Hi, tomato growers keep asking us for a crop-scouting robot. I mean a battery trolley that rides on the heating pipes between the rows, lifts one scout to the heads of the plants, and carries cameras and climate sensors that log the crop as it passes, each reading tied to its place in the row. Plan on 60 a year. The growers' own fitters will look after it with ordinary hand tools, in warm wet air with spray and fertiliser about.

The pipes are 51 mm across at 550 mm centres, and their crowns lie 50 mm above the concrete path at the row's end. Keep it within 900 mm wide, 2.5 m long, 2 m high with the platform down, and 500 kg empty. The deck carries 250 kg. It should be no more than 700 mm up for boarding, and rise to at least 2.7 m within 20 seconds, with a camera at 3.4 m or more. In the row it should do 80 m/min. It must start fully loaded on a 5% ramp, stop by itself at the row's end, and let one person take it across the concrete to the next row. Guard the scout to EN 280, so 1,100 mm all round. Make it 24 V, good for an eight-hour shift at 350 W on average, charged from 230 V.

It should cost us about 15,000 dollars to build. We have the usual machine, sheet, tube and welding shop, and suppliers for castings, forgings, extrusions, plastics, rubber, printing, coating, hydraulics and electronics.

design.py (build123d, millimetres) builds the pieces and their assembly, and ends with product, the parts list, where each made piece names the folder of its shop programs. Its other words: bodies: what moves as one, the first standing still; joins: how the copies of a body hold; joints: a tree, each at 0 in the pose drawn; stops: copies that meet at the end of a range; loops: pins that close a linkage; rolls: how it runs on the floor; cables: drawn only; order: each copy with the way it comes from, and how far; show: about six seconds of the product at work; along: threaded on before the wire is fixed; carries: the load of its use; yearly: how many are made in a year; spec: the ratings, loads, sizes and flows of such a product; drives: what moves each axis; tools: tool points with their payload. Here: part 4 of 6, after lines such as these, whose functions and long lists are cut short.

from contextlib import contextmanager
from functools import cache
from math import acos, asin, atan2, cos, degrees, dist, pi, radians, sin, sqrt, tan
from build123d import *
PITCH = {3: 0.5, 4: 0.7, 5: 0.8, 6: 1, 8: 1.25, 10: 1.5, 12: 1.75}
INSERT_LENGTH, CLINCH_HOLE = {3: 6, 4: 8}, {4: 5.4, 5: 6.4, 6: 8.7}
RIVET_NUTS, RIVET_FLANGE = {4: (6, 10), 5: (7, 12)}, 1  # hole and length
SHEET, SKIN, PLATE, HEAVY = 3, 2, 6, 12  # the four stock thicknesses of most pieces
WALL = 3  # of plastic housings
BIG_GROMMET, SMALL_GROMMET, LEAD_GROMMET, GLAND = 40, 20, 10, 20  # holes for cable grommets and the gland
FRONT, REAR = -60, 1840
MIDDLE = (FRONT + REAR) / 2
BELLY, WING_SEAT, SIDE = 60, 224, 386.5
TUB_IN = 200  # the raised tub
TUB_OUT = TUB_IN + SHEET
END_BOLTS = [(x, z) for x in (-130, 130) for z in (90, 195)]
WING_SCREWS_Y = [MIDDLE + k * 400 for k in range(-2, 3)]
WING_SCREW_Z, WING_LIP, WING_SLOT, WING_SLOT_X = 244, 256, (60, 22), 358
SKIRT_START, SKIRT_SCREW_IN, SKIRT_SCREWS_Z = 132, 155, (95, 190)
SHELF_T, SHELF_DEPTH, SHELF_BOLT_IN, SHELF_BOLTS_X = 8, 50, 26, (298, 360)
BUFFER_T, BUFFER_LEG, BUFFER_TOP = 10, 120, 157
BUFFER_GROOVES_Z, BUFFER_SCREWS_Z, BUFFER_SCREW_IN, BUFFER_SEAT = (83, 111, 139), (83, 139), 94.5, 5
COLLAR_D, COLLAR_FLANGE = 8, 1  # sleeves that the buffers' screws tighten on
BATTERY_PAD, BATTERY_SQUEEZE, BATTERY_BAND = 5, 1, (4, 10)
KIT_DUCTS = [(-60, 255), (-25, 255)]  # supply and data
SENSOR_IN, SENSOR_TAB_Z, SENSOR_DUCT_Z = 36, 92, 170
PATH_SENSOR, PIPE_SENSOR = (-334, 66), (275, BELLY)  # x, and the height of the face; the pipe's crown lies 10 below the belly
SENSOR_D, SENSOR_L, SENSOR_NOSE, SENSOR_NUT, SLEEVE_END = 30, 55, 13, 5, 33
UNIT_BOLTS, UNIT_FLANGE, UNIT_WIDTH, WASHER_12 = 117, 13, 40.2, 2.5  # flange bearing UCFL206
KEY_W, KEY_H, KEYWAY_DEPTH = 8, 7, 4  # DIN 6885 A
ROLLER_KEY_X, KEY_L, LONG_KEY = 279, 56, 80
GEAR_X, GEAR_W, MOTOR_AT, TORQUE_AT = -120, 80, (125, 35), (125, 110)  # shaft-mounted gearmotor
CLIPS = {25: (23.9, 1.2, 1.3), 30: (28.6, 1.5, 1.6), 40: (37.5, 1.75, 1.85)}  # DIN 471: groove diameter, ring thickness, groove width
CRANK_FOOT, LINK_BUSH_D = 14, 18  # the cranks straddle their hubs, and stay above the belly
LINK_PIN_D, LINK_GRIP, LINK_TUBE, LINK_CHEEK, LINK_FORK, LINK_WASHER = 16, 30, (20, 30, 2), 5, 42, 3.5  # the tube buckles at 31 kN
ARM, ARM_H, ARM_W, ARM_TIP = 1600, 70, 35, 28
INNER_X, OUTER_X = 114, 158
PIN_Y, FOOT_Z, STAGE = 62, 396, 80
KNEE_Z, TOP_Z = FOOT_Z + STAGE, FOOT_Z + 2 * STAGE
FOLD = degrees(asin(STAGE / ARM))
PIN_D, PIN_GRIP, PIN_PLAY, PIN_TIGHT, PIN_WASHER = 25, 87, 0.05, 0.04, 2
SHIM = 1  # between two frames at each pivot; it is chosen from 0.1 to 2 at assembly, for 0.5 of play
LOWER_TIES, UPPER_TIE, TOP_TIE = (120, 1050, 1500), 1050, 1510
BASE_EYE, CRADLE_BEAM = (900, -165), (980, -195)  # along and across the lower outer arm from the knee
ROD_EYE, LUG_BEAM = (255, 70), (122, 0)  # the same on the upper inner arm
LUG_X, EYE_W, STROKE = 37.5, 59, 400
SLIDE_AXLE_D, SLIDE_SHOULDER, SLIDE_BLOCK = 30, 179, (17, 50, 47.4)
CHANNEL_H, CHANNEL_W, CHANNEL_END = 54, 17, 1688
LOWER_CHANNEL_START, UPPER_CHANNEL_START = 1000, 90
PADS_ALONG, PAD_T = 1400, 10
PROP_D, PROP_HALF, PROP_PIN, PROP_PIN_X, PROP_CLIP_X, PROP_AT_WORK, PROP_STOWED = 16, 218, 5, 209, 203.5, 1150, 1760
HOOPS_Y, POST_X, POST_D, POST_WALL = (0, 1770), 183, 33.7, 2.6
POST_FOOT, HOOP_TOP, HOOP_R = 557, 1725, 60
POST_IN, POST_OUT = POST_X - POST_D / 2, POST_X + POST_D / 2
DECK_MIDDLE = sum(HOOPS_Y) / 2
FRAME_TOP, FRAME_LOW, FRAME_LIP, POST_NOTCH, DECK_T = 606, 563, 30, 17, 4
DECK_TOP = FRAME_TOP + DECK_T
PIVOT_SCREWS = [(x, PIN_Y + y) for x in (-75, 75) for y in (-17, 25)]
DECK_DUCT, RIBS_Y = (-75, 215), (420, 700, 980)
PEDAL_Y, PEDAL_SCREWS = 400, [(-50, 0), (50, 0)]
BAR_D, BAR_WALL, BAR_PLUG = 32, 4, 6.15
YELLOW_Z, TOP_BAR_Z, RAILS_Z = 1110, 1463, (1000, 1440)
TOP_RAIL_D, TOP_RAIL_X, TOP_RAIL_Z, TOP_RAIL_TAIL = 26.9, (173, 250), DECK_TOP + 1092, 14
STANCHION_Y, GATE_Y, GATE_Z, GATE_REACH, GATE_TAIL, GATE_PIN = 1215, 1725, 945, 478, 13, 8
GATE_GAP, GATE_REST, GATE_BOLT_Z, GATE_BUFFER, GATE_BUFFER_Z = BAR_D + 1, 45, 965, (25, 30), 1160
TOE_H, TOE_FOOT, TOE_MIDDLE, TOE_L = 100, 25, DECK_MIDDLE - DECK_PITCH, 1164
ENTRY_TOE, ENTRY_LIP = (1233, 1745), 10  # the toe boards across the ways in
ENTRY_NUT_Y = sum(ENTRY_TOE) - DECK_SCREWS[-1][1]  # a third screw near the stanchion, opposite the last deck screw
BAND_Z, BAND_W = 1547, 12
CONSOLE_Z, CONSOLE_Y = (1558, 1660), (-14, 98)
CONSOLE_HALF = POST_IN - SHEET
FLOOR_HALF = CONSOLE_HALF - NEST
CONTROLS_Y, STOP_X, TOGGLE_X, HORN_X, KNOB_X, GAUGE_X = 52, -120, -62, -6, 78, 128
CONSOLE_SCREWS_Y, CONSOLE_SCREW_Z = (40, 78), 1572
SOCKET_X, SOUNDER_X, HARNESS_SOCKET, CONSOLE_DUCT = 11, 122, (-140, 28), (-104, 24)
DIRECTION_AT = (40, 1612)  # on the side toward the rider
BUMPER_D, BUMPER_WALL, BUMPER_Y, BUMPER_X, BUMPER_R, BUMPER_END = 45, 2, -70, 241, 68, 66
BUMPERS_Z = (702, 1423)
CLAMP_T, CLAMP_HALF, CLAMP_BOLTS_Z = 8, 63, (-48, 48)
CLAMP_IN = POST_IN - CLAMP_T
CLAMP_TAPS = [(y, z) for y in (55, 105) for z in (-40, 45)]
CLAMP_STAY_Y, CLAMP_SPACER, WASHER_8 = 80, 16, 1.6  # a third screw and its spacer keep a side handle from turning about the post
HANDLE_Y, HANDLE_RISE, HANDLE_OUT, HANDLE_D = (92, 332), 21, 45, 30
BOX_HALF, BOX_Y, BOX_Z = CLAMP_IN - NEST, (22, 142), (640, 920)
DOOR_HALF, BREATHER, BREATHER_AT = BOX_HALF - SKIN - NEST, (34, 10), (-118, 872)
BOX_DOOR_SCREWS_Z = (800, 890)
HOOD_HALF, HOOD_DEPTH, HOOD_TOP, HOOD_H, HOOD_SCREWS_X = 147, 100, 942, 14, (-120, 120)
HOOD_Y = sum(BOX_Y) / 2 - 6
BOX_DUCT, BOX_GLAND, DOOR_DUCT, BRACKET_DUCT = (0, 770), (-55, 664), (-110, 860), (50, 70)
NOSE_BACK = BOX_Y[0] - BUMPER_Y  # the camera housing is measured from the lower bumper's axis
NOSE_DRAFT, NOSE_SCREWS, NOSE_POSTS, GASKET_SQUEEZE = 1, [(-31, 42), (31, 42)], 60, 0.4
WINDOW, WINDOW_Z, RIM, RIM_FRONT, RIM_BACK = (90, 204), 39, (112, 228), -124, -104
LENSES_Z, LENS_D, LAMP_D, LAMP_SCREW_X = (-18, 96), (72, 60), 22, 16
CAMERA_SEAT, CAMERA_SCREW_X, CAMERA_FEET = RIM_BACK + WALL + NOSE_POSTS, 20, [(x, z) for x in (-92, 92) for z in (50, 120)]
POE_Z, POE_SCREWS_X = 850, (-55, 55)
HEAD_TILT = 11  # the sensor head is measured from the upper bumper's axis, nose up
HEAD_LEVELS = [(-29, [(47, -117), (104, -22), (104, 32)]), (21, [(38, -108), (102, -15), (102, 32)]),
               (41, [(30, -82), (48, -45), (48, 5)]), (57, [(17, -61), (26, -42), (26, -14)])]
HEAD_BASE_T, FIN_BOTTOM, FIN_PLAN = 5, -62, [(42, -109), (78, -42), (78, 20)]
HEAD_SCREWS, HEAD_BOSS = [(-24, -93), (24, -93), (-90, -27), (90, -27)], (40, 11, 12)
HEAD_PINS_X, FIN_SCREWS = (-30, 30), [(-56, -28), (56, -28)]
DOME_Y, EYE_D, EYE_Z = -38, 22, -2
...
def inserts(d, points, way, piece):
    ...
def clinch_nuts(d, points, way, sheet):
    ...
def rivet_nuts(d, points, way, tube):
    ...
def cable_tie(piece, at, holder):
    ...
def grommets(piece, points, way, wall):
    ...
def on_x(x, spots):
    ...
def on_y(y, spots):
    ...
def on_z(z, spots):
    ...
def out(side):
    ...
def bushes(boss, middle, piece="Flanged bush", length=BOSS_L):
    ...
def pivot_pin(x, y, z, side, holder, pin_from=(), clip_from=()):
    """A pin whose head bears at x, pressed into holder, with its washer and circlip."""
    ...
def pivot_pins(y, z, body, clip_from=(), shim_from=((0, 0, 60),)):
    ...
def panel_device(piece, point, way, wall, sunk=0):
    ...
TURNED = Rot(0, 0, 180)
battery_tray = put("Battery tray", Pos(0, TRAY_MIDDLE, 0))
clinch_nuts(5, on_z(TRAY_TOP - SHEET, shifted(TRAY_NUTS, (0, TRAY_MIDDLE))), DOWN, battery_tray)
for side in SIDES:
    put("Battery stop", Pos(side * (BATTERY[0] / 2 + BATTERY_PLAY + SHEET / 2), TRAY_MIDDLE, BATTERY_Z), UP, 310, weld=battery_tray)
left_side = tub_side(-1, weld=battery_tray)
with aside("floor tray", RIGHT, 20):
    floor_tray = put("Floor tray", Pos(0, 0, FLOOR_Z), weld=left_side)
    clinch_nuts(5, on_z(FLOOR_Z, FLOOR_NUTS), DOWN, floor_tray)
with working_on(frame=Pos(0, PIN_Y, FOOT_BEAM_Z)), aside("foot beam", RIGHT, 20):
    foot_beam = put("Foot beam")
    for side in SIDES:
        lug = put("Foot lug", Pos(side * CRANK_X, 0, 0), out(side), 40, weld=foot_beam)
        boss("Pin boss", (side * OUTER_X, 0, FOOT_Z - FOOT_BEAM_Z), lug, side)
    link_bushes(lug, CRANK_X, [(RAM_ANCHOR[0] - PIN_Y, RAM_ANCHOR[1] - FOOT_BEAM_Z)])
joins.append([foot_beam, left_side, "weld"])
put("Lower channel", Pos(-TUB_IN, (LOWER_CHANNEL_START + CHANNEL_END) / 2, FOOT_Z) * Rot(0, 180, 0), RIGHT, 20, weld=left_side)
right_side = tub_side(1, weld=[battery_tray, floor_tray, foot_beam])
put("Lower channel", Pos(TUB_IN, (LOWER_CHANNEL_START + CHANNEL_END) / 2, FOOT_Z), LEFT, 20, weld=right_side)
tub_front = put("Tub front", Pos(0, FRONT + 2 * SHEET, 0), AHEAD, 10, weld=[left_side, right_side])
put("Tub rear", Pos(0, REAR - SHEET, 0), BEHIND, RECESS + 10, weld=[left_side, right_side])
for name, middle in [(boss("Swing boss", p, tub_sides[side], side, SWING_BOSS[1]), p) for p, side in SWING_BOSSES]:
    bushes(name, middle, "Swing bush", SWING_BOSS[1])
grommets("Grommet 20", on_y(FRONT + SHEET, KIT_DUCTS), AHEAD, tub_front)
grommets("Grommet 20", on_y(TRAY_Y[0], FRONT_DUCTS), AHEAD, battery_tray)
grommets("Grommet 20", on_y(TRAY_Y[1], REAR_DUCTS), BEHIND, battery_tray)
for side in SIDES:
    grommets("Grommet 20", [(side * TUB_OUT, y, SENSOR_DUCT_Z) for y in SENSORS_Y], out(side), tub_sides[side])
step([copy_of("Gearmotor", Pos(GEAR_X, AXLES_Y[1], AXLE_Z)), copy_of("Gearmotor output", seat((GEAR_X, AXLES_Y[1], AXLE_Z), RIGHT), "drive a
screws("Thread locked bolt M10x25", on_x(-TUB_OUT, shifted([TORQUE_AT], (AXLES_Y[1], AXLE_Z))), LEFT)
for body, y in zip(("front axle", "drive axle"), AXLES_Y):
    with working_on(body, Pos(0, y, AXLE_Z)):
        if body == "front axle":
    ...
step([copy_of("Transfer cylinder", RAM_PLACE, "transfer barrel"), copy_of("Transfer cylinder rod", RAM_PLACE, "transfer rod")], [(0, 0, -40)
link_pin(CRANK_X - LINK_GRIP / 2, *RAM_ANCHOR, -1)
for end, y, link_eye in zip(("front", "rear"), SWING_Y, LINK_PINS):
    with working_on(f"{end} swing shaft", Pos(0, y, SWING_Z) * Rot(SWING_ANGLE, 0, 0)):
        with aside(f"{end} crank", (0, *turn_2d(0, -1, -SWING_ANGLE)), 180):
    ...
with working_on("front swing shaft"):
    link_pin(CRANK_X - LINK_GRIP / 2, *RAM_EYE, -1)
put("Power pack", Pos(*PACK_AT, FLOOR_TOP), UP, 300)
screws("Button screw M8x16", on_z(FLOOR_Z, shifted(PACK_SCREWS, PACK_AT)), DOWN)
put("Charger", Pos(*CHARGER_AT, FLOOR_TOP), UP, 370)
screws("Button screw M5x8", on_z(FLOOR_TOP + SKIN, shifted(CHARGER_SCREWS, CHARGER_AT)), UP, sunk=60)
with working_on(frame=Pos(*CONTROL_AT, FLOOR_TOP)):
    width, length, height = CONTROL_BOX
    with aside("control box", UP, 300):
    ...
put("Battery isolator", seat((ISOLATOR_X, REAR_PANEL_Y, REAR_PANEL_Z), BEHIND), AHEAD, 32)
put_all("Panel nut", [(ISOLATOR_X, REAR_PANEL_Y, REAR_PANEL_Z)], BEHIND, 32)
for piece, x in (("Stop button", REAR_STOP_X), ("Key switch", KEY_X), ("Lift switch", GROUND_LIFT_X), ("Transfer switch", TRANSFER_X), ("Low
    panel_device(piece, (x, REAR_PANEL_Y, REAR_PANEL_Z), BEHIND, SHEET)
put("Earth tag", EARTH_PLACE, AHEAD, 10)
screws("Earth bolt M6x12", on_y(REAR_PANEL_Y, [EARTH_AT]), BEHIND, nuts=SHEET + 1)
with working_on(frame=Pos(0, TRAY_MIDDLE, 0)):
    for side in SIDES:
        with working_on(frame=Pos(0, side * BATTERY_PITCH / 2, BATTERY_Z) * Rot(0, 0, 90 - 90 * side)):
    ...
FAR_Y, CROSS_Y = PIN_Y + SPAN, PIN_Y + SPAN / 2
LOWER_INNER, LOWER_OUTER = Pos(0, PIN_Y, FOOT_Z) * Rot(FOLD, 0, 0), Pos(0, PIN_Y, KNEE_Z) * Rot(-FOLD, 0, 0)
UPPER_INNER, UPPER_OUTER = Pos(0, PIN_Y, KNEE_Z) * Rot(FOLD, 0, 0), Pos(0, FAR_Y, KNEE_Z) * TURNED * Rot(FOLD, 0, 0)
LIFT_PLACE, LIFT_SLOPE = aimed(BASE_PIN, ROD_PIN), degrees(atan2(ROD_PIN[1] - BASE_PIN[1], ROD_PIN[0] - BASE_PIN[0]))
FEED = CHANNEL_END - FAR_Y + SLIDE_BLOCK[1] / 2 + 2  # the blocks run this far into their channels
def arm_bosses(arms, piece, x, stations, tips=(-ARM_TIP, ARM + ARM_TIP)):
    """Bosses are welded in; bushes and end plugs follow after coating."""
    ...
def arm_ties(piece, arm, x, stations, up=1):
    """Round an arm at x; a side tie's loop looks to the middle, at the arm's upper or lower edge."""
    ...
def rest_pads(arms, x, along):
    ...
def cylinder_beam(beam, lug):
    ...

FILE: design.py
with aside("scissor stack", [(0, FEED, 0), (0, 0, 260)]):
    with working_on("lower outer frame", LOWER_OUTER), aside("lower outer frame"):
        with working_on(frame=Pos(0, *CRADLE_BEAM)):
            beam, base_lug = cylinder_beam("Cradle beam", "Base lug")
            plates = {side: put("Cradle plate", Pos(side * OUTER_X, 0, 0), out(side), 10, weld=beam) for side in SIDES}
        arms = {side: put("Lifting arm", Pos(side * OUTER_X, 0, 0), UP, 10, weld=plates[side]) for side in SIDES}
        put("Slide axle", seat((0, ARM, 0), RIGHT), RIGHT, 380, weld=arms.values())
        put("Knee guard", Location(), UP, 80, weld=arms.values())
        arm_bosses(arms, "Pin boss", OUTER_X, (0, ARM / 2))
        rest_pads(arms, OUTER_X, ARM - PADS_ALONG)
    with working_on("lower inner frame", LOWER_INNER), aside("lower inner frame", (0, *turn_2d(0, 1, -FOLD)), 170):
        arms = {-1: put("Scissor arm", Pos(-INNER_X, 0, 0))}
        ties = [put("Inner tie", Pos(0, u, 0), RIGHT, 10, weld=arms[-1]) for u in LOWER_TIES]
        arms[1] = put("Scissor arm", Pos(INNER_X, 0, 0), RIGHT, 10, weld=ties)
        arm_bosses(arms, "Bush boss", INNER_X, (0, ARM / 2, ARM))
        rest_pads(arms, INNER_X, PADS_ALONG)
        inner_arms = arms
    pivot_pins(CROSS_Y, FOOT_Z + STAGE / 2, "lower outer frame")
    with working_on("upper outer frame", UPPER_OUTER), aside("upper outer frame", (0, *turn_2d(0, 1, -FOLD)), 100):
        tie = put("Outer tie", Pos(0, TOP_TIE, 0))
        arms = {side: put("Scissor arm", Pos(side * OUTER_X, 0, 0), out(side), 10, weld=tie) for side in SIDES}
        put("Knee guard", Location(), UP, 80, weld=arms.values())
        arm_bosses(arms, "Pin boss", OUTER_X, (0, ARM / 2, ARM))
        harness_arm = arms[-1]
    pivot_pins(FAR_Y, KNEE_Z, "upper outer frame")
    with working_on("upper inner frame", UPPER_INNER), aside("upper inner frame", [(0, 0, 2), (0, 150, 0), (0, 0, 180)]):
        with working_on(frame=Pos(0, *LUG_BEAM)):
            beam, rod_lug = cylinder_beam("Lug beam", "Rod lug")
            plates = {side: put("Arm doubler", Pos(side * (INNER_X - ARM_W / 2 - PLATE / 2), 0, 0), out(side), 10, weld=beam) for side in SIDES}
        arms = {side: put("Lifting arm", Pos(side * INNER_X, 0, 0), out(side), 10, weld=plates[side]) for side in SIDES}
        put("Inner tie", Pos(0, UPPER_TIE, 0), UP, 60, weld=arms.values())
        put("Slide axle", seat((0, ARM, 0), RIGHT), RIGHT, 340, weld=arms.values())
        arm_bosses(arms, "Bush boss", INNER_X, (0, ARM / 2))
    pivot_pins(PIN_Y, KNEE_Z, "lower outer frame")
    pivot_pins(CROSS_Y, KNEE_Z + STAGE / 2, "upper outer frame")
    with working_on(frame=LIFT_PLACE), aside("lift cylinder", (0, *turn_2d(0, 1, -LIFT_SLOPE)), 380):
        eyes = [copy_of("Lift cylinder", Location(), "lift barrel"), copy_of("Lift cylinder rod", Location(), "lift rod")]
        step(eyes)
        for name, body, y in zip(eyes, ("lift barrel", "lift rod"), (0, LIFT_CLOSED)):
            with working_on(body):
                bushes(name, (0, y, 0), length=EYE_W)
    with working_on("lower outer frame"):
        pivot_pin(PIN_GRIP / 2, *BASE_PIN, 1, base_lug, [(0, 0, -120)])
    with working_on("upper inner frame"):
        pivot_pin(PIN_GRIP / 2, *ROD_PIN, 1, rod_lug, [(0, 0, 120)])
    SHOES = [(f"{stage} {hand} shoe", stage, side, z) for stage, z in (("lower", FOOT_Z), ("upper", TOP_Z)) for hand, side in zip(("left", "right"), SIDES)]
    for body, stage, side, z in SHOES:
        put("Prop block" if stage == "lower" else "Slide block", seat((side * (SLIDE_SHOULDER + 0.5), FAR_Y, z), out(side)) * Rot(0, 0, 90), out(side), 20, body=body)
pivot_pins(PIN_Y, FOOT_Z, "chassis", shim_from=[(0, -130, 0)])

# ---------------------------------------------------------------- 6. platform, guard and console
def side_member(turn, travel, **held):
    with working_on(frame=Pos(0, DECK_MIDDLE, 0) * turn), aside(f"side member {len(places.get('Side member', []))}", RIGHT, travel):
        name = put("Side member", **held)
        clinch_nuts(5, on_z(FRAME_TOP - SHEET, SIDE_MEMBER_NUTS), DOWN, name)
    return name


def bar(piece, length, middle, along, way, walls=(POST_D, POST_D)):
    """A tube with a threaded plug in each end; walls: what the screw at each end passes through."""
    ends = [(Vector(middle) + Vector(along) * (side * length / 2), tuple(side * v for v in along)) for side in SIDES]
    with aside(f"{piece} {len(places.get(piece, []))}", way, 40):
        tube = put(piece, seat(middle, along))
        for point, normal in ends:
            put("Bar plug", seat(point, normal), normal, 20, press=tube)
    for (point, normal), wall in zip(ends, walls):
        screws("Black button screw M6x50", [point + Vector(normal) * (BAR_PLUG + wall)], normal, sunk=45, beside=way)


def top_rail(side, hoops):
    """The rail is pushed through its lug until its notch seats on the front hoop; gives the place of its open end, and its name."""
    bend = Vector(side * HOOP_BEND[0], 0, HOOP_BEND[1])
    front, rear = (Vector(side * x, y, TOP_RAIL_Z) for x, y in zip(TOP_RAIL_X, HOOPS_Y))
    lean = degrees(atan2(rear.Z - bend.Z, rear.X - bend.X))
    lug = put("Rail lug", Pos(bend.X, rear.Y, bend.Z) * Rot(0, -lean, 0), out(side), 20, weld=hoops[1])
    along = (rear - front).normalized()
    place = Location(Plane(front, x_dir=along.cross(front - bend).cross(along), z_dir=along))
    return place * Pos(0, 0, TOP_RAIL_SPAN[1]), put("Top rail", place, tuple(along), TOP_RAIL_SPAN[1], weld=[hoops[0], lug])


def gate_pin(side, y, z):
    x = side * (POST_X + GATE_GAP / 2 + SHEET)
    pin = put("Gate pin", seat((x, y, z), out(side)), out(side), GATE_GRIP + 6)
    put("E-clip 6", seat((x - side * (GATE_GRIP + 0.02), y, z), out(-side)) * Rot(0, 0, 90 - 90 * side), UP, 20, snap=pin)


GATES = ("left gate", "right gate")
with working_on("platform"):
    with aside("platform", [(0, -FEED, 0), (0, 0, 120)]):
        members = {1: side_member(Location(), None)}
        channel_at = (UPPER_CHANNEL_START + CHANNEL_END) / 2
        put("Upper channel", Pos(TUB_IN, channel_at, TOP_Z), LEFT, 40, weld=members[1])
        ribs = [put("Deck rib", Pos(0, y, FRAME_TOP), LEFT, 40, weld=members[1]) for y in RIBS_Y]
        members[-1] = side_member(TURNED, 40, weld=ribs)
        put("Upper channel", Pos(-TUB_IN, channel_at, TOP_Z) * TURNED, DOWN, 40, weld=members[-1])
        ends = [put("End member", Pos(0, y, 0) * Rot(0, 0, angle), UP, 50, weld=members.values()) for y, angle in zip(HOOPS_Y, (0, 180))]
        put("Deck spine", Pos(0, 0, FRAME_TOP), UP, 40, weld=[ribs[-1], ends[1]])
        hoops = [put(piece, Pos(0, y, 0), UP, 55, weld=[end, *members.values()]) for piece, y, end in zip(("Front hoop", "Rear hoop"), HOOPS_Y, ends)]
        for name, y, way, rails, bars in zip(hoops, HOOPS_Y, (AHEAD, BEHIND), HOOP_SLEEVES_Z, ([YELLOW_Z], [YELLOW_Z, TOP_BAR_Z])):
            put_all("Rail sleeve", on_y(y, both_sides([(POST_X, z) for z in rails])), way, POST_D + 2, weld=name)
            for side in SIDES:
                put_all("Rail sleeve", [(side * POST_X, y, z) for z in bars], out(side), POST_D + 2, weld=name)
        for side in SIDES:
            put_all("Clamp sleeve", [(side * POST_X, 0, z + e) for z in BUMPERS_Z for e in CLAMP_BOLTS_Z], out(side), POST_D + 2, weld=hoops[0])
            put("Gate fork", Pos(side * POST_X, GATE_Y, GATE_Z), AHEAD, 20, weld=hoops[1])
        put("Rear panel", Pos(0, HOOPS_Y[1], CONSOLE_Z[1]), BEHIND, 25, weld=hoops[1])
        put("Rear toe board", Pos(0, HOOPS_Y[1], 0), BEHIND, 25, weld=[hoops[1], ends[1]])
        top_rails = [top_rail(side, hoops) for side in SIDES]
        with working_on(frame=Pos(0, 0, CONSOLE_Z[1])), aside("console", BEHIND, 40):
            shell = put("Console shell")
            joins += [[put("Console end", Pos(side * (CONSOLE_HALF + SHEET / 2), 0, 0), out(side), 10, weld=shell), hoops[0], "weld"] for side in SIDES]
        for name, y in zip(hoops, HOOPS_Y):
            put_all("Post cap", on_z(POST_FOOT, both_sides([(POST_X, y)])), DOWN, 16, press=name)
        for end, name in top_rails:
            put("Rail cap", end, tuple(Plane(end).z_dir), 16, press=name)
        with aside("deck", UP, 60):
            deck = put("Deck", Pos(0, 0, FRAME_TOP))
            put("Foot switch", Pos(0, PEDAL_Y, DECK_TOP), UP, 10)
            screws("Button screw M5x12", on_z(FRAME_TOP, shifted(PEDAL_SCREWS, (0, PEDAL_Y))), DOWN)
            grommets("Deck grommet", [(*DECK_DUCT, DECK_TOP)], UP, deck)
            for side in SIDES:
                bar("Stanchion", STANCHION, (side * POST_X, STANCHION_Y, sum(STANCHION_SPAN) / 2), UP, out(side), walls=())
            screws("Black button screw M6x25", on_z(FRAME_TOP, both_sides([(POST_X, STANCHION_Y)])), DOWN)
        for side in SIDES:
            put("Toe board", Pos(0, TOE_MIDDLE, DECK_TOP) * Rot(0, 0, 90 - 90 * side), out(side), 30)
            screws("Button screw M5x12", [(x, y, DECK_TOP + SKIN) for x, y in TOE_SCREWS if x * side > 0], UP, sunk=TOE_H, beside=out(side))
        for side in SIDES:
            put("Entry toe board", Pos(0, sum(ENTRY_TOE) / 2, DECK_TOP) * Rot(0, 0, 90 - 90 * side), out(side), 30)
            screws("Button screw M5x12", [(x, y, DECK_TOP + SKIN) for x, y in ENTRY_SCREWS if x * side > 0], UP, beside=out(-side))
            screws("Button screw M5x16", [(side * POST_X, ENTRY_NUT_Y, DECK_TOP + SKIN)], UP, beside=out(-side))
            put("Lock nut M5", seat((side * POST_X, ENTRY_NUT_Y, FRAME_TOP - SHEET), DOWN), [(0, 0, -9), (-60 * side, 0, 0), (0, 0, -100)])  # in over the channel
        with working_on(frame=Pos(0, PIN_Y, TOP_Z)), aside("pivot blocks", DOWN, 50):
            plate = put("Pivot plate", Pos(0, 0, ARM_H / 2))
            put("Harness plate", Pos(0, -31, ARM_H / 2), DOWN, 10, weld=plate)
            arm_bosses({side: put("Pivot block", Pos(side * INNER_X, 0, 0), DOWN, 10, weld=plate) for side in SIDES}, "Bush boss", INNER_X, [0], about(2 * ARM_TIP + 4))
        put("Toe strip", Pos(0, 0, DECK_TOP), UP, 30)
        screws("Button screw M8x20", on_z(DECK_TOP + SKIN, STRIP_SCREWS), UP, sunk=TOE_H)
        screws("Button screw M8x20", on_z(DECK_TOP, [spot for spot in PIVOT_SCREWS if spot not in STRIP_SCREWS]), UP, sunk=TOE_H)
    pivot_pins(PIN_Y, TOP_Z, "upper outer frame", [(0, 0, -17), (0, -130, 0)])
    bar("Yellow bar", CROSS_BAR, (0, HOOPS_Y[0], YELLOW_Z), RIGHT, AHEAD)
    bar("Yellow bar", CROSS_BAR, (0, HOOPS_Y[1], YELLOW_Z), RIGHT, BEHIND)
    bar("Top bar", CROSS_BAR, (0, HOOPS_Y[1], TOP_BAR_Z), RIGHT, BEHIND)
    for side, gate in zip(SIDES, GATES):
        x, rear_post = side * POST_X, HOOPS_Y[1] - POST_D / 2
        bar("Hand rail", HAND_RAIL, (x, DECK_MIDDLE, RAILS_Z[1]), BEHIND, out(side))
        screws("Black button screw M6x50", [(x, STANCHION_Y, RAILS_Z[1] + BAR_D / 2)], UP)
        put("Gate cradle", Pos(x, STANCHION_Y, GATE_Z), BEHIND, 20)
        screws("Black button screw M6x50", [(x, STANCHION_Y + BAR_D / 2 + SHEET, GATE_BOLT_Z)], BEHIND, nuts=BAR_D + SHEET, sunk=45, beside=out(side))
        bar("Knee rail", KNEE_RAIL, (x, sum(KNEE_SPAN) / 2, RAILS_Z[0]), BEHIND, out(side), (POST_D, BAR_D + SHEET))
        gate_pin(side, STANCHION_Y + GATE_REST, GATE_Z + GATE_REST_Z)
        put_all("Gate buffer", [(x, rear_post, GATE_BUFFER_Z)], AHEAD, 10)
        screws("Black button screw M6x40", [(x, rear_post + POST_D, GATE_BUFFER_Z)], BEHIND)
        with working_on(gate), aside(gate, UP, 100):
            tube = put("Drop bar", seat((x, GATE_Y, GATE_Z), AHEAD))
            put_all("Bar cap", [(x, GATE_Y - GATE_REACH, GATE_Z)], AHEAD, 16, press=tube)
        gate_pin(side, GATE_Y, GATE_Z)
    put("Name plate", Pos(0, CONSOLE_Y[0], sum(CONSOLE_Z) / 2 - 2), AHEAD, 10, glue=shell)
    for piece, x in (("Stop button", STOP_X), ("Lift switch", TOGGLE_X), ("Horn button", HORN_X), ("Speed knob", KNOB_X), ("Charge gauge", GAUGE_X)):
        panel_device(piece, (x, CONTROLS_Y, CONSOLE_Z[1]), UP, SKIN, sunk=80)
    panel_device("Direction switch", (DIRECTION_AT[0], CONSOLE_Y[1], DIRECTION_AT[1]), BEHIND, SKIN)
    with aside("console floor", DOWN, 40):
        floor = put("Console floor", Pos(0, 0, CONSOLE_Z[0]))
        for side in SIDES:
            clinch_nuts(4, [(side * (FLOOR_HALF - SKIN), y, CONSOLE_SCREW_Z) for y in CONSOLE_SCREWS_Y], out(-side), floor)
        for piece, x in (("Service socket", SOCKET_X), ("Tilt buzzer", SOUNDER_X)):
            panel_device(piece, (x, CONTROLS_Y, CONSOLE_Z[0]), DOWN, SKIN)
        panel_device("Harness socket", (*HARNESS_SOCKET, CONSOLE_Z[0]), DOWN, SKIN)
        grommets("Thin grommet 20", [(*CONSOLE_DUCT, CONSOLE_Z[0])], DOWN, floor)
    for side in SIDES:
        screws("Black button screw M4x8", [(side * POST_IN, y, CONSOLE_SCREW_Z) for y in CONSOLE_SCREWS_Y], out(side))

# ---------------------------------------------------------------- 7. end plates, wings and buffers
END_PLACES = (Pos(0, FRONT, 0), Pos(0, REAR, 0) * TURNED)

for piece, place in zip(("Front plate", "Rear plate"), END_PLACES):
    with working_on(frame=place):
        with aside(piece, AHEAD, 180):
            plate = put(piece)
            clinch_nuts(5, on_y(SHEET, END_FACE_NUTS), BEHIND, plate)
            if piece == "Front plate":
                clinch_nuts(6, on_y(SHEET, both_sides(GUSSET_SCREWS)), BEHIND, plate)
            for side in SIDES:
                clinch_nuts(5, on_x(side * (SIDE - SHEET), END_LEG_NUTS), out(-side), plate)
                put("Corner shelf", Pos(0, 0, WING_SEAT - SHELF_T / 2) * Rot(0, 90 - 90 * side, 0), UP, 10, weld=plate)
            sensors = [("Path sensor", *PATH_SENSOR), ("Pipe sensor", *PIPE_SENSOR)] if piece == "Front plate" else [("Pipe sensor", -PIPE_SENSOR[0], PIPE_SENSOR[1])]
            for _, x, _ in sensors:
                put("Sensor tab", Pos(x, SENSOR_IN, SENSOR_TAB_Z), BEHIND, 20, weld=plate)
            for sensor, x, z in sensors:
                name = put(sensor, Pos(x, SENSOR_IN, z), DOWN, 45)
                put("Sensor nut", Pos(x, SENSOR_IN, SENSOR_TAB_Z + SHEET), UP, 45)
                put("Sensor nut", Pos(x, SENSOR_IN, SENSOR_TAB_Z - SENSOR_NUT), DOWN, 30)
                if sensor == "Path sensor":
                    put("Sensor sleeve", Pos(x, SENSOR_IN, 0), DOWN, 20, press=name)
        screws("Button screw M8x18", on_y(0, END_BOLTS), AHEAD, nuts=2 * SHEET)
for side in SIDES:
    with working_on(frame=Pos(0, MIDDLE, 0) * Rot(0, 0, 90 - 90 * side)):
        put("Wing", Location(), UP, 170)
        screws("Black button screw M5x10", [(TUB_OUT + SHEET, y - MIDDLE, WING_SCREW_Z) for y in WING_SCREWS_Y], RIGHT)
        screws("Black button screw M5x10", on_x(SIDE + SHEET, both_sides([(REAR - MIDDLE - SKIRT_SCREW_IN, z) for z in SKIRT_SCREWS_Z])), RIGHT)
screws("Button screw M8x12", on_z(WING_SEAT + SHEET, both_sides([(x, REAR - SHELF_BOLT_IN) for x in SHELF_BOLTS_X])), UP)
GUSSET_HOLES = on_y(FRONT - BUFFER_SEAT, both_sides([(SIDE - BUFFER_SCREW_IN, BUFFER_SCREWS_Z[1])]))
for corner, angle in (((SIDE, FRONT), 0), ((SIDE, REAR), 90), ((-SIDE, REAR), 180), ((-SIDE, FRONT), 270)):
    with working_on(frame=Pos(*corner, 0) * Rot(0, 0, angle)):
        put("Corner buffer", Location(), (0.7071, -0.7071, 0), 30)
        for way, points in ((AHEAD, [(-BUFFER_SCREW_IN, -BUFFER_SEAT, z) for z in BUFFER_SCREWS_Z]), (RIGHT, [(BUFFER_SEAT, BUFFER_SCREW_IN, z) for z in BUFFER_SCREWS_Z])):
            points = [Vector(p) for p in points if all(dist((now["frame"] * Pos(p)).position, h) > 1 for h in GUSSET_HOLES)]
            put_all("Buffer collar", points, way, BUFFER_T + 2)
            screws("Black button screw M5x12", [p + Vector(way) * COLLAR_FLANGE for p in points], way)
with working_on("service prop", Pos(0, PROP_STOWED, FOOT_Z - 0.45)):
    prop = put("Service prop", seat((0, 0, 0), RIGHT), LEFT, 2 * PROP_HALF)
    put("E-clip 12", seat((-PROP_CLIP_X - 0.02, 0, 0), LEFT), UP, 20, snap=prop)
    put("Prop pin", Pos(PROP_PIN_X, 0, PROP_D / 2), UP, 24, body="prop pin")

# ---------------------------------------------------------------- 8. the scouting kit on the chassis
for side in SIDES:
    flip = Rot(0, 0, 90 - 90 * side)
    with working_on(frame=Pos(0, FRONT + SHELF_BOLT_IN, WING_SEAT + SHEET + CORNER_BAR / 2)):
        with aside(f"corner bar {side}", UP, 50):
            name = put("Corner bar", flip)
            put_all("Crush sleeve", [(side * x, 0, 0) for x in SHELF_BOLTS_X], UP, CORNER_BAR + 2, weld=name)
            put("Bar cheek", Pos(side * (CORNER_BAR_X[1] + SHEET / 2), 0, 0), out(side), 10, weld=name)
            stay_at = (-(CORNER_BAR + STAY) / 2, -4)
            stay = put("Corner stay", Pos(side * sum(STAY_X) / 2, *stay_at), AHEAD, 10, weld=name)
            for x, way in zip(STAY_X, (-side, side)):
                put_all("Stay plug", [(side * x, *stay_at)], out(way), 10, press=stay)
        screws("Button screw M8x50", [(side * x, 0, CORNER_BAR / 2) for x in SHELF_BOLTS_X], UP)
    put("Gusset pad", Pos(0, FRONT - BUFFER_T / 2, 0) * flip, AHEAD, 15)
    put_all("Gusset spacer", [(side * (SIDE - BUFFER_SCREW_IN), FRONT, BUFFER_SCREWS_Z[1])], AHEAD, BUFFER_T + 2)
    put("Gusset", Pos(0, GUSSET_Y - PLATE / 2, 0) * flip, AHEAD, 15)
    screws("Black button screw M6x25", [(side * x, CASE_BACK, z) for x, z in GUSSET_SCREWS], AHEAD)
    screws("Black button screw M5x22", [(side * (SIDE - BUFFER_SCREW_IN), CASE_BACK, BUFFER_SCREWS_Z[1])], AHEAD)

CASE_FLOOR, CASE_WALL = CASE_Z[0] + SHEET, CASE_BACK - SHEET
with aside("enclosure", AHEAD, 30):
    tray = put("Case tray")
    clinch_nuts(4, on_y(CASE_BACK, MODULE_NUTS), BEHIND, tray)
    with aside("case wrap", AHEAD, 260):
        wrap = put("Case wrap", weld=tray)
        clinch_nuts(4, on_x(CASE_HALF - SHEET, AERIAL_NUTS), LEFT, wrap)
    frame = put("Case frame", Pos(0, COVER_Y, COVER_Z[0]), AHEAD, 10, weld=[tray, wrap])
    put("Cover seal", Pos(0, COVER_Y, COVER_Z[0]), AHEAD, 10, glue=frame)
    grommets("Grommet 20", on_y(CASE_WALL, KIT_DUCTS), AHEAD, tray)
    fairlead = put("Fairlead", Pos(*FAIRLEAD, CASE_Z[1] - FAIRLEAD_SEAT), UP, 32, glue=wrap)
    put("Circlip 40", Pos(*FAIRLEAD, CASE_Z[1] - SHEET - 0.35 - CLIPS[FAIRLEAD_D][1]), [(0, 0, -40), (0, -60, 0)], snap=fairlead)
    panel_device("Kit switch", (CASE_HALF, *KIT_SWITCH), RIGHT, SHEET)
    grommets("Grommet 10", [(*ODO_DUCT, CASE_FLOOR)], UP, tray)
    grommets("Grommet 10", [(CASE_HALF, *AERIAL_DUCT)], RIGHT, wrap)
    put("Arm bracket", Pos(0, 0, CASE_Z[0]), DOWN, 15)
    screws("Button screw M5x10", on_z(CASE_FLOOR, ODO_SCREWS), UP)
    put("Computer", Pos(*COMPUTER_AT, CASE_FLOOR), AHEAD, 200)
    screws("Button screw M5x12", on_z(CASE_Z[0], shifted(COMPUTER_SCREWS, COMPUTER_AT)), DOWN)
    for piece, (x, z) in (("Converter", CONVERTER_AT), ("Network switch", SWITCH_AT)):
        put(piece, seat((x, CASE_WALL, z), AHEAD), AHEAD, 260)
        screws("Button screw M4x8", [(x + e, CASE_WALL - SKIN, z) for e in MODULE_SCREWS_X], AHEAD)
    put("Cable reel", Location(across(SHEET - CASE_HALF)) * Pos(*REEL_AT), [(10, 0, 0), (0, -240, 0)])
    screws("Button screw M6x12", on_x(-CASE_HALF, shifted(REEL_SCREWS, REEL_AT)), LEFT)
    put("Aerial bracket", Pos(AERIAL_AT), RIGHT, 25)
    screws("Black button screw M4x8", on_x(CASE_HALF + SHEET, AERIAL_NUTS), RIGHT)
    put("Stub aerial", Pos(AERIAL_AT), UP, 14)
    put_all("Lock nut M6", [Vector(AERIAL_AT) - Vector(0, 0, SHEET)], DOWN, 12)
screws("Button screw M6x10", on_y(CASE_WALL, both_sides(CASE_BOLTS)), AHEAD)


def climate_board(at):
    with working_on(frame=at):
        put("Climate board", Location(), UP, 30)
        screws("Button screw M3x6", on_z(BOARD_T, CLIMATE_HOLES), UP)


with working_on(frame=Pos(0, COVER_Y, COVER_Z[0])):
    with aside("cover", AHEAD, 20):
        put("Face panel")
        with working_on(frame=seat((0, SKIN - COVER_DEPTH, DISC_Z), AHEAD)):
            fan_screws = [(x, FAN_UP + FAN_PITCH / 2) for x in about(FAN_PITCH)]
            with aside("intake", DOWN, 80):
                cup = put("Intake cup")
                inserts(4, on_z(0, RING_SCREWS), UP, cup)
                inserts(3, on_z(WALL + 6 - CUP_DEPTH, shifted(CLIMATE_HOLES, (0, CUP_BOARD_UP))), UP, cup)
                inserts(3, on_z(-CUP_DEPTH, fan_screws), DOWN, cup)
                climate_board(Pos(0, CUP_BOARD_UP, WALL + 6 - CUP_DEPTH))
                put("Fan", Pos(0, FAN_UP, -CUP_DEPTH - 15), DOWN, 10)
                screws("Button screw M3x20", on_z(-CUP_DEPTH - 15, fan_screws), DOWN)
            screws("Button screw M4x10", on_z(SKIN, RING_SCREWS), UP)
            with aside("disc", UP, 40):
                disc = put("Green disc", Pos(0, 0, SKIN + DISC_GAP))
                inserts(4, on_z(WALL - CUP_DEPTH, DISC_POSTS), DOWN, disc)
                put("Intake filter", Pos(0, 0, SKIN - FILTER_T), DOWN, 40, press=disc)
            screws("Button screw M4x10", on_z(-CUP_DEPTH, DISC_POSTS), DOWN)
        for side, piece in zip(SIDES, ("Left corner", "Right corner")):
            spots = [s for s in FACE_SCREWS if s[0] * side > 0]
            with aside(piece, out(side), 25):
                corner = put(piece)
                inserts(4, on_y(SKIN - COVER_DEPTH, spots), AHEAD, corner)
            screws("Button screw M4x10", on_y(-COVER_DEPTH, spots), AHEAD)
    put_all("Cover washer", on_y(-PLATE, both_sides(COVER_BOLTS)), AHEAD, 60)
    screws("Cap screw M5x16", on_y(-PLATE - 1, both_sides(COVER_BOLTS)), AHEAD)
    screws("Button screw M4x16", on_y(-10, both_sides([COVER_PIN])), AHEAD)

with working_on("wheel arm", ODO_PLACE):
    with aside("measuring wheel", [(0, 0, -100)]):
        put("Wheel arm")
        put("Encoder head", seat((ODO_ARM_X[1], *ODO_READER), RIGHT), RIGHT, 10)
        put_all("Washer M3", on_x(ODO_ARM_X[0], [ODO_READER]), LEFT, 5)
        screws("Button screw M3x10", on_x(ODO_ARM_X[0] - 0.5, [ODO_READER]), LEFT)
        axle = put("Wheel axle", seat((0, 0, 0), RIGHT), RIGHT, 10)
        screws("Button screw M6x16", [(ODO_ARM_X[0], 0, 0)], LEFT)
        with aside("drum", RIGHT, ODO_W + 2):
            drum = put("Measuring wheel", seat((0, 0, 0), RIGHT), body="measuring wheel")
            for x, way in ((3, LEFT), (ODO_W - 14, RIGHT)):
                outer = copy_of("Wheel bearing", seat((x, 0, 0), RIGHT), "measuring wheel")
                step([outer, copy_of("Wheel bearing ring", seat((x, 0, 0), RIGHT))], way, 16)
                joins.append([outer, drum, "press"])
            put("Magnet ring", seat((0, 0, 0), RIGHT), LEFT, 6, body="measuring wheel", press=drum)
        put("E-clip 9", seat((ODO_W - 6 + 0.22, 0, 0), RIGHT), RIGHT, 10, snap=axle)
    with working_on("chassis"):
        step([copy_of("Arm washer", seat(p, RIGHT)) for p in on_x(ODO_BRACKET_X, [ODO_PIVOT, ODO_STOP])], DOWN, 30)
        put_all("Shoulder screw", on_x(ODO_BRACKET_X + SHOULDER, [ODO_PIVOT, ODO_STOP]), RIGHT, SHOULDER + 13)
        put_all("Jam nut", on_x(ODO_BRACKET_X - PLATE, [ODO_PIVOT, ODO_STOP]), LEFT, 8)
        latch = seat((ODO_BRACKET_X - PLATE, *ODO_LATCH), LEFT)
        step([copy_of("Index plunger", latch), copy_of("Index pin", latch, "wheel latch")], LEFT, 14)

# ---------------------------------------------------------------- 9. the scouting kit on the platform
with working_on("platform"):
    for piece, z, up in zip(("Lower bumper", "Upper bumper"), BUMPERS_Z, (1, -1)):
        with working_on(frame=Pos(0, 0, z)):
            with aside(piece, AHEAD, 150):
                tube = put(piece, Pos(0, BUMPER_Y, 0))
                for side in SIDES:
                    put("Inner clamp", Pos(side * (CLAMP_IN + CLAMP_T / 2), 0, 0), BEHIND, 30, weld=tube)
                put_all("Bumper cap", [(side * BUMPER_X, BUMPER_END, 0) for side in SIDES], BEHIND, 16, press=tube)
            for side in SIDES:
                x, spots = side * POST_OUT, [(y, up * HANDLE_RISE) for y in HANDLE_Y]
                with aside(f"{piece} clamp {side}", (0, 0, up), 100):
                    put("Outer clamp", Pos(x + side * CLAMP_T / 2, 0, 0) * Rot(0, 90 - 90 * up, 0))
                    put("Side handle", seat((x + side * CLAMP_T, sum(HANDLE_Y) / 2, up * HANDLE_RISE), out(side)), out(side), 10)
                    screws("Black button screw M8x20", on_x(x, spots), out(-side))
                screws("Black button screw M8x50", [(x + side * CLAMP_T, 0, e) for e in CLAMP_BOLTS_Z], out(side))
                stay = (CLAMP_STAY_Y, up * CLAMP_BOLTS_Z[1])
                put("Clamp spacer", seat((side * POST_X, *stay), out(side)), (0, 0, up), 40)
                put_all("Washer M8", [(x + side * CLAMP_T, *stay)], out(side), 5)
                screws("Black button screw M8x50", [(x + side * (CLAMP_T + WASHER_8), *stay)], out(side))

    NOSE = Pos(0, BUMPER_Y, BUMPERS_Z[0])
    with aside("camera box", BEHIND, 110):
        box = put("Camera box", seat((0, BOX_Y[0], BOX_MIDDLE), BEHIND))
        grommets("Grommet 40", on_y(BOX_Y[0], [BOX_DUCT]), AHEAD, box)
        grommets("Breather", on_y(BOX_Y[0], [BREATHER_AT]), AHEAD, box)
        put_all("Cable gland", on_y(BOX_Y[0], [BOX_GLAND]), AHEAD, 12)
        put_all("Gland nut", on_y(BOX_Y[0] + SKIN, [BOX_GLAND]), BEHIND, 125)
        put("PoE switch", seat((0, BOX_Y[0] + SKIN, POE_Z), BEHIND), BEHIND, 125)
        screws("Button screw M4x10", [(x, BOX_Y[0], POE_Z) for x in POE_SCREWS_X], AHEAD)
        hood_screws = [(x, HOOD_Y) for x in HOOD_SCREWS_X]
        put("Vent filter", Pos(0, HOOD_Y, BOX_Z[1]), UP, 10)
        put_all("Hood spacer", on_z(BOX_Z[1], hood_screws), UP, HOOD_GAP + 2)
        put("Vent hood", seat((0, HOOD_Y, HOOD_TOP), DOWN), UP, 16)
        screws("Black button screw M4x30", on_z(HOOD_TOP, hood_screws), UP, nuts=HOOD_GAP + 2 * SKIN)
    for side in SIDES:
        screws("Button screw M6x10", on_x(side * (BOX_HALF - SKIN), shifted(CLAMP_TAPS, (0, BUMPERS_Z[0]))), out(-side), beside=(0, 2, 0))  # from 120 behind, clear of the box
    with working_on(frame=NOSE):
        with aside("cameras", AHEAD, 140):
            bracket = put("Camera bracket")
            grommets("Thin grommet 20", on_y(CAMERA_SEAT, [BRACKET_DUCT]), AHEAD, bracket)
            for piece, x, z in (("Panorama camera", CAMERA_SCREW_X, LENSES_Z[0]), ("Inspection camera", CAMERA_SCREW_X, LENSES_Z[1]), ("Camera lamp", LAMP_SCREW_X, WINDOW_Z)):
                put(piece, seat((0, CAMERA_SEAT, z), AHEAD), AHEAD, 80)
                screws("Button screw M4x10", on_y(CAMERA_SEAT + SKIN, both_sides([(x, z)])), BEHIND)
            put_all("Hexagon post", on_y(CAMERA_SEAT, NOSE_SCREWS), AHEAD, 80)
            screws("Button screw M4x10", on_y(CAMERA_SEAT + SKIN, NOSE_SCREWS), BEHIND)
        screws("Button screw M5x12", on_y(NOSE_BACK - SKIN, CAMERA_FEET), AHEAD, nuts=2 * SKIN)
        with aside("camera housing", AHEAD, 220):
            put("Cable eye", Location(CABLE_EYE), [tuple(CABLE_EYE.z_dir * -36), (0, 110, 0)], glue=put("Camera housing"))
        pane = RIM_BACK - SKIN + GASKET_SQUEEZE
        put("Window gasket", Pos(0, RIM_BACK, 0), AHEAD, 25)
        put("Camera window", Pos(0, pane, 0), AHEAD, 25)
        screws("Black button screw M4x16", on_y(pane - SHEET, NOSE_SCREWS), AHEAD)
    with working_on(frame=Pos(0, BOX_Y[1], 0)):
        with aside("box door", BEHIND, 25):
            door = put("Box door")
            for side in SIDES:
                clinch_nuts(4, [(side * (DOOR_HALF - SKIN), -10, z) for z in BOX_DOOR_SCREWS_Z], out(-side), door)
            grommets("Grommet 40", on_y(0, [DOOR_DUCT]), BEHIND, door)
        for side in SIDES:
            screws("Button screw M4x8", [(side * BOX_HALF, -10, z) for z in BOX_DOOR_SCREWS_Z], out(side))

    HEAD = Pos(0, BUMPER_Y, BUMPERS_Z[1]) * Rot(-HEAD_TILT, 0, 0)
    EYES = [eye_planes()[0].offset(SKIN), *eye_planes()[1:]]
    with working_on(frame=HEAD):
        low = HEAD_LEVELS[0][0]
        rivet_nuts(4, [(x, 0, -BUMPER_D / 2) for x in HEAD_PINS_X], DOWN, "Upper bumper-1")
        with aside("head shell", UP, 55):
            shell = put("Head shell")
            inserts(4, on_z(low, HEAD_SCREWS), DOWN, shell)
            put("Lens bezel", Location(eye_planes()[0]), AHEAD, 6, glue=shell)
            for plane in EYES:
                put("Head camera", Location(plane), tuple(plane.z_dir), 28, glue=shell)
            put("Light sensor", Pos(0, DOME_Y, HEAD_LEVELS[-1][0]), UP, 16, glue=shell)
        with aside("head base", DOWN, 30):
            base = put("Head base")
            inserts(4, on_z(FIN_BOTTOM, FIN_SCREWS), DOWN, base)
            inserts(3, on_z(low - HEAD_BASE_T - 5, shifted(CLIMATE_HOLES, (0, HEAD_BOARD_Y))), DOWN, base)
            put("Camera hub", Pos(0, HUB_Y, low), UP, 10)
            screws("Button screw M3x12", on_z(low - HEAD_BASE_T, shifted(HUB_SCREWS, (0, HUB_Y))), DOWN)
            climate_board(seat((0, HEAD_BOARD_Y, low - HEAD_BASE_T - 5), DOWN))
        screws("Black button screw M4x12", on_z(low - HEAD_BASE_T, HEAD_SCREWS), DOWN, sunk=30)
        screws("Button screw M4x20", [(x, 0, low - HEAD_BASE_T) for x in HEAD_PINS_X], DOWN, sunk=30)
        with aside("intake plate", DOWN, 10):
            grommets("Thin grommet 20", [(*HEAD_DUCT, FIN_BOTTOM - SKIN)], DOWN, put("Intake plate", Pos(0, 0, FIN_BOTTOM)))
        screws("Black button screw M4x8", on_z(FIN_BOTTOM - SKIN, FIN_SCREWS), DOWN)

    for side in SIDES:
        rivet_nuts(5, [(side * POST_IN, 0, STRAP_BOLT_Z)], out(-side), hoops[0])
    rivet_nuts(5, [(-POST_X, POST_D / 2, RADIO_Z + z) for z in RADIO_SCREWS_Z], BEHIND, hoops[0])
    with aside("cable strap", AHEAD, 40):
        cable_strap = put("Cable strap", Pos(0, 0, STRAP_Z))
        clinch_nuts(4, [(x, 0, STRAP_Z - SHEET) for x in STRAP_SCREWS_X], DOWN, cable_strap)
        put_all("Tie mount", [(x, 0, STRAP_Z) for x in STRAP_SCREWS_X], UP, 5)
        screws("Black button screw M4x8", [(x, 0, STRAP_Z + 2) for x in STRAP_SCREWS_X], UP)
    for side in SIDES:
        put("Strap spacer", seat((side * STRAP_HALF, 0, STRAP_BOLT_Z), out(side)), AHEAD, 30)
        screws("Black button screw M5x30", [(side * (STRAP_HALF - SHEET), 0, STRAP_BOLT_Z)], out(-side))
    with aside("radio", [(0, 130, 0), (100, 0, 0), (0, 0, 50)]):
        put("Radio bracket", Pos(-POST_X, 0, RADIO_Z))
        put("Radio", Pos(RADIO_X, RADIO_Y, RADIO_Z), RIGHT, 10)
        screws("Button screw M5x10", [(RADIO_X - RADIO[0] / 2 - SKIN, RADIO_Y, RADIO_Z + z) for z in RADIO_SCREWS_Z], LEFT)
        put_all("Radio aerial", [(RADIO_X + x, RADIO_Y, RADIO_Z + RADIO[2] / 2 + 20) for x in (-15, 3)], UP, 10)
    screws("Black button screw M5x16", [(-POST_X, POST_D / 2 + RIVET_FLANGE + SKIN, RADIO_Z + z) for z in RADIO_SCREWS_Z], BEHIND)
    with aside("display", [(30, 0, 0), (0, 120, 0), (0, 0, 50)]):
        put("Ball mount", Pos(MOUNT_BALL))
        with working_on(frame=DISPLAY_PLACE):
            put("Touch display", Location(), UP, 10)
            screws("Black button screw M4x12", on_z(-DISPLAY[2] / 2 - 5, VESA_HOLES), DOWN)
    screws("Button screw M6x12", [(6 - CLAMP_IN, y, BUMPERS_Z[1] + z) for y, z in CLAMP_TAPS if z > 0], RIGHT)

# ---------------------------------------------------------------- 10. hose and harness are laid and tied
with working_on("lower inner frame", LOWER_INNER):
    for side in SIDES:
        arm_ties("Arm side tie", inner_arms[side], side * INNER_X, (370, 700))
    arm_ties("Arm side tie", inner_arms[1], INNER_X, (1110, 1330), up=-1)
with working_on("upper outer frame", UPPER_OUTER):
    arm_ties("Arm top tie", harness_arm, -OUTER_X, (150, 500, 860, 1120))
with working_on("platform"):
    cable_tie("Post tie", Pos(0, 0, STRAP_BOLT_Z - 11), cable_strap)
    COUPLER = seat((Vector(HEAD_LEAD[0]) + Vector(HEAD_LEAD[1])) / 2, tuple(Vector(HEAD_LEAD[1]) - Vector(HEAD_LEAD[0])))
    put("Head coupler", COUPLER, AHEAD, 100, body="head coupler")
    for side in SIDES:
        cable_tie("Post band", Pos(side * POST_X, 0, BAND_Z - BAND_W / 2), hoops[0])


# ================================================================ the list of pieces
STEEL, STRONG, ALUMINIUM = "mild steel S235", "structural steel S355", "aluminium 5052-H32"
DARK, YELLOW, GREY, BLUE, GREEN = "#3a3a3d paint", "#e6b41e paint", "#5f6b72 paint", "#1f7fd6 paint", "#3da52a paint"
BLACK, ZINC = "black plastic", "zinc steel"

MADE = [
    (STEEL, DARK, ["Tub side", "Tub front", "Tub rear", "Front plate", "Rear plate", "Corner shelf", "Sensor tab", "Floor tray", "Battery tray", "Battery stop",
                   "Front hoop", "Rear hoop", "Rail sleeve", "Clamp sleeve", "Console shell", "Console end",
                   "Console floor", "Rear panel", "Rear toe board", "Gate fork", "Gusset", "Cable strap", "Radio bracket"]),
    (STRONG, DARK, ["Foot beam", "Foot lug", "Roller", "Roller flange", "Swing boss", "Lever hub", "Crank hub", "Swing lever", "Fork cheek", "Front crank", "Rear crank", "Swing link", "Link cheek",
                    "Lower channel", "Side member", "End member", "Upper channel", "Deck rib", "Deck spine"]),
    (STRONG, YELLOW, ["Scissor arm", "Lifting arm", "Pin boss", "Bush boss", "Slide axle", "Inner tie", "Outer tie", "Cradle plate", "Cradle beam",
                      "Lug beam", "Arm doubler", "Base lug", "Rod lug", "Pivot plate", "Pivot block", "Harness plate"]),
    (STEEL, YELLOW, ["Knee guard"]),
    ("steel C45", ZINC, ["Front axle", "Drive axle", "Swing shaft", "Link pin", "Service prop"]),
    ("alloy steel 42CrMo4", ZINC, ["Pivot pin"]),
    (STEEL, ZINC, ["Battery strap"]),
    (STEEL, DARK, ["Clamp spacer"]),
    (STEEL, GREY, ["Lower bumper", "Upper bumper", "Inner clamp", "Corner bar", "Crush sleeve", "Bar cheek", "Corner stay"]),
    (STRONG, "black paint", ["Aerial bracket"]),
    (STEEL, "black paint", ["Wheel arm", "Arm bracket"]),
    ("stainless steel 303", "stainless steel", ["Wheel axle"]),
    (ALUMINIUM, DARK, ["Wing", "Toe board", "Entry toe board", "Toe strip", "Battery lid", "Name plate", "Gusset pad"]),
    (ALUMINIUM, "#46535a paint", ["Outer clamp", "Camera box", "Box door", "Vent hood"]),
    (ALUMINIUM, "#9a9a96 paint", ["Intake plate"]),
    (ALUMINIUM, "aluminium", ["Deck", "Camera bracket", "Control box", "Control lid"]),
    (ALUMINIUM, BLUE, ["Case wrap", "Case tray", "Case frame", "Face panel"]),
    ("aluminium 6061-T6", "#f5c518 paint", ["Yellow bar"]),
    ("aluminium 6061-T6", "#d9bf8c paint", ["Top bar", "Hand rail"]),
    ("aluminium 6061-T6", "#d8d8d8 paint", ["Knee rail", "Stanchion", "Drop bar"]),
    (ALUMINIUM, "#d8d8d8 paint", ["Gate cradle"]),
    ("ABS", "#1f7fd6 plastic", ["Camera housing"]),
    ("PA12", BLUE, ["Head shell", "Left corner", "Right corner"]),
    ("PA12", GREEN, ["Head base", "Green disc"]),
    ("PA12", BLACK, ["Intake cup", "Fairlead", "Cable eye"]),
    ("acetal (POM)", "white plastic", ["Slide block", "Prop block"]),
    ("acetal (POM)", "#f04a16 plastic", ["Measuring wheel"]),
    ("acrylic", BLACK, ["Camera window", "Lens bezel"]),
    ("rubber EPDM", "black rubber", ["Corner buffer", "Rest pad", "Battery pad", "Window gasket"]),
    ("foam", "black foam", ["Vent filter", "Intake filter", "Lid seal"]),
    ("FR4", "green", ["Control board", "Climate board"]),
    (STRONG, DARK, ["Top rail", "Rail lug"]),
]
SAME_SHAPE = {"Yellow bar": "cross_bar", "Top bar": "cross_bar"}
pieces = {name: {"folder": SAME_SHAPE.get(name, name.lower().replace(" ", "_")), "material": material, "finish": finish} for material, finish, names in MADE for name in names}


def tapped(d, points, way, depth, pitch=None, male=False):
    return [{"male": male, "d": d, "pitch": pitch or PITCH[d], "from": list(p), "to": list(Vector(p) + Vector(way) * depth)} for p in points]


def bought(name, what, finish=None, grams=None, material=None, **more):
    pieces[name] = {"bought": what, **{key: value for key, value in (("finish", finish), ("grams", grams), ("material", material)) if value}, **more}


STANDARDS = {"Cap screw": "ISO4762", "Button screw": "ISO7380", "Black button screw": "ISO7380", "Hex bolt": "ISO4017", "Thread locked bolt": "ISO4017", "Earth bolt": "ISO4017",
             "Lock nut": "ISO10511", "Clinch nut": "CLINCH", "Washer": "ISO7089"}
for name in places:
    kind, _, size = name.rpartition(" ")
    if kind in STANDARDS:
        bought(name, f"{STANDARDS[kind]} {size}", {"Black button screw": "blackened steel", "Button screw": ZINC}.get(kind))
for d, length in INSERT_LENGTH.items():
    bought(f"Insert M{d}", f"INSERT M{d}x{length}")
bought("Standoff", f"STANDOFF M3x{BOARD_LIFT}")
bought("Set screw", "ISO4026 M6x8")
bought("Jam nut", "ISO4035 M6")
bought("Arm washer", "NYLON M8")
for d, (hole, length) in RIVET_NUTS.items():
    bought(f"Rivet nut M{d}", f"knurled rivet nut M{d}, for a hole of {hole}", ZINC, 2, "steel", threads=tapped(d, [(0, 0, -length)], UP, d + 1.5))
for d in (6, 9, 12):
    bought(f"E-clip {d}", f"DIN6799 {d}")
UNIT = "ball bearing 6001-2RSL, 12 x 28 x 8, sealed"  # low-friction seals: only the arm's weight drives the measuring wheel
bought("Wheel bearing", UNIT, "steel", 15, "steel")
bought("Wheel bearing ring", UNIT, "steel", 7, "steel")
for d in CLIPS:
    bought(f"Circlip {d}", f"circlip DIN 471 {d}", "blackened steel", 3, "spring steel", flexible=True)
for name, length, grams in (("Key", KEY_L, 24), ("Long key", LONG_KEY, 34)):
    bought(name, f"parallel key DIN 6885 A {KEY_W} x {KEY_H} x {length}", "steel", grams, "steel C45")
bought("Prop pin", "ball detent pin 5 x 22", "stainless steel", 10, "stainless steel 304")
bought("Pin washer", "support washer DIN 988 25 x 35 x 2", ZINC, 7, "steel")
bought("Pivot shim", f"shim ring DIN 988 25 x 35 x {SHIM}", "steel", 4, "steel")
bought("Link washer", f"thrust washer 16.2 x 28 x {LINK_WASHER}", "white plastic", 2, "PA6")
bought("Cover washer", "sealing washer 5.3 x 17, EPDM faced", "blackened steel", 1, "steel")
bought("Flanged bush", "dry flanged bush, PTFE-lined bronze, 25 x 28 x 16.5", "bronze", 20, "phosphor bronze")
bought("Swing bush", "dry flanged bush, PTFE-lined bronze, 30 x 34 x 16", "bronze", 32, "phosphor bronze")
bought("Link bush", f"dry bush, PTFE-lined bronze, {LINK_PIN_D} x {LINK_BUSH_D} x {HEAVY}", "bronze", 5, "phosphor bronze")
bought("Gate pin", "clevis pin 8 x 43, grooved for an E-clip", "stainless steel", 20, "stainless steel 303")
bought("Gate buffer", "rubber buffer 25 x 30, tapped M6", "black rubber", 22, "rubber NR", threads=tapped(6, [(0, 0, 0)], UP, 10))
bought("Shoulder screw", "shoulder screw ISO 7379 8 x 8, M6", "blackened steel", 10, "steel", threads=tapped(6, [(0, 0, -SHOULDER)], DOWN, 11, male=True))
for name, size in (("Grommet 10", "10 x 3"), ("Grommet 20", "20 x 3"), ("Thin grommet 20", "20 x 2"), ("Grommet 40", "40 x 2"), ("Deck grommet", "40 x 4")):
    bought(name, f"membrane cable grommet {size}", "black rubber", 4, "rubber EPDM")
bought("Hood spacer", "spacer 8 x 4.3 x 20", "aluminium", 2, "aluminium")
bought("Strap spacer", "spacer 12 x 5.3 x 11", "blackened steel", 8, "steel")
bought("Gusset spacer", f"spacer {COLLAR_D} x 5.3 x {BUFFER_T}", "blackened steel", 2, "steel")
bought("Buffer collar", f"flanged spacer {COLLAR_D} x 5.3 x {BUFFER_SEAT}", "blackened steel", 2, "steel")
for name in TIE_LOOPS:
    bought(name, "cable tie 4.8 x 300, UV proof", BLACK, 2, "PA6", flexible=True)
bought("Cover seal", "self-adhesive foam tape 10 x 4", "black foam", 2, "foam")
bought("Battery band", f"endless band of foam rubber {BATTERY_BAND[1]} x {BATTERY_BAND[0]}", "black foam", 8, "foam")
bought("Post band", f"hook-and-loop band {BAND_W}", BLACK, 2, "PA6", flexible=True)
bought("Breather", "snap-in membrane vent 34 x 10", "black rubber", 3, "TPE")
bought("Head coupler", "in-line Ethernet coupler, keyed, IP67", BLACK, 35, "PA6")
bought("Pole fuse", "battery terminal clamp with fuse 32 V 150 A, insulated", "#b02020 plastic", 140, "PA6")
bought("Sensor sleeve", "rubber sound guide for an M30 sensor", "#6b3a14 rubber", 15, "rubber EPDM")
bought("Pole cap", "battery pole cap 20", "black rubber", 3, "rubber EPDM")
bought("Earth tag", "toothed ring terminal M6, 1.5 mm2", "nickel", 2, "brass")
bought("Hexagon post", f"hexagon spacer M4 x {NOSE_POSTS}, tapped at both ends", ZINC, 17, "steel", threads=tapped(4, [(0, 0, 0)], UP, 12) + tapped(4, [(0, 0, NOSE_POSTS)], DOWN, 12))
bought("Tie mount", "cable tie mount, screwed", BLACK, 1, "PA6")
bought("Bar plug", "knurled steel tube plug 32 x 4, M6", "blackened steel", 95, "steel", threads=tapped(6, [(0, 0, BAR_PLUG)], DOWN, 24))
bought("Bar cap", "ribbed tube cap 32", BLACK, 8, "TPE")
bought("Bumper cap", "ribbed tube cap 45", BLACK, 20, "TPE")
bought("Post cap", "ribbed tube cap 33.7", BLACK, 10, "TPE")
bought("Rail cap", f"ribbed tube cap {TOP_RAIL_D}", BLACK, 6, "TPE")
bought("Arm plug", "ribbed flush tube plug 70 x 35, for walls of 2.5 to 3", BLACK, 10, "TPE")
bought("Stay plug", "ribbed flush tube plug 25 x 25", BLACK, 3, "TPE")
bought("Cable gland", "cable gland M20 x 1.5 with strain relief, 7 to 13", BLACK, 12, "PA6", threads=tapped(GLAND, [(0, 0, 0)], DOWN, 9, 1.5, True))
bought("Gland nut", "thin nut M20 x 1.5", BLACK, 3, "PA6", threads=tapped(GLAND, [(0, 0, 0)], UP, 5, 1.5))
bought("Side handle", "tubular bow handle 30 x 240, M8", "black paint", 260, "aluminium", threads=tapped(8, [(0, y, 0) for y in about(HANDLE_Y[1] - HANDLE_Y[0])], UP, 15))
UNIT = "flange ball bearing unit UCFL206, sealed"
bought("Flange bearing", UNIT, "#2f4f3a paint", 750, "cast iron")
bought("Flange bearing ring", UNIT, "steel", 180, "steel", threads=tapped(6, [(0, -22, UNIT_WIDTH - 5)], BEHIND, 7))
UNIT = "geared DC motor 24 V 800 W, 24 N m at 300 rpm, helical with hollow shaft 30, spring brake 4 N m, encoder, suppressed, IP54"
bought("Gearmotor", UNIT, "#7c848a paint", 14000, "aluminium", threads=tapped(10, [(-TUB_IN - GEAR_X, *TORQUE_AT)], RIGHT, 24))
bought("Gearmotor output", UNIT, "steel", 1100, "steel")
UNIT = "polyurethane wheel 100 x 40, aluminium centre, ball bearings and sleeve"
bought("Transfer wheel", UNIT, "#8a4b1e rubber", 420, "aluminium")
bought("Transfer wheel sleeve", UNIT, ZINC, 70, "steel")
UNIT = "double-acting hydraulic cylinder 40/20, stroke 81, 140 bar, with linear potentiometer"
bought("Transfer cylinder", UNIT, "black paint", 1500, "steel")
bought("Transfer cylinder rod", UNIT, "chrome", 650, "steel")
UNIT = "single-acting hydraulic cylinder 63/40, stroke 400, 140 bar, with burst valve and linear potentiometer"
bought("Lift cylinder", UNIT, "black paint", 6800, "steel")
bought("Lift cylinder rod", UNIT, "chrome", 7400, "steel")
bought("Power pack", "hydraulic power pack 24 V 2 kW, 4.4 l/min, 140 bar relief, 2 l tank, filter, start relay, check and lowering valve with hand release, "
       "4/3 valve with carry-over, throttles and load-holding checks, pressure sensor", "#50555a paint", 12000, "aluminium", threads=tapped(8, on_z(0, PACK_SCREWS), UP, 18))
bought("Battery", "lead-acid traction battery 12 V 150 Ah", "#7a1f1f plastic", 37000, "PP")
EARS = tuple((x, 0) for x in MODULE_SCREWS_X)
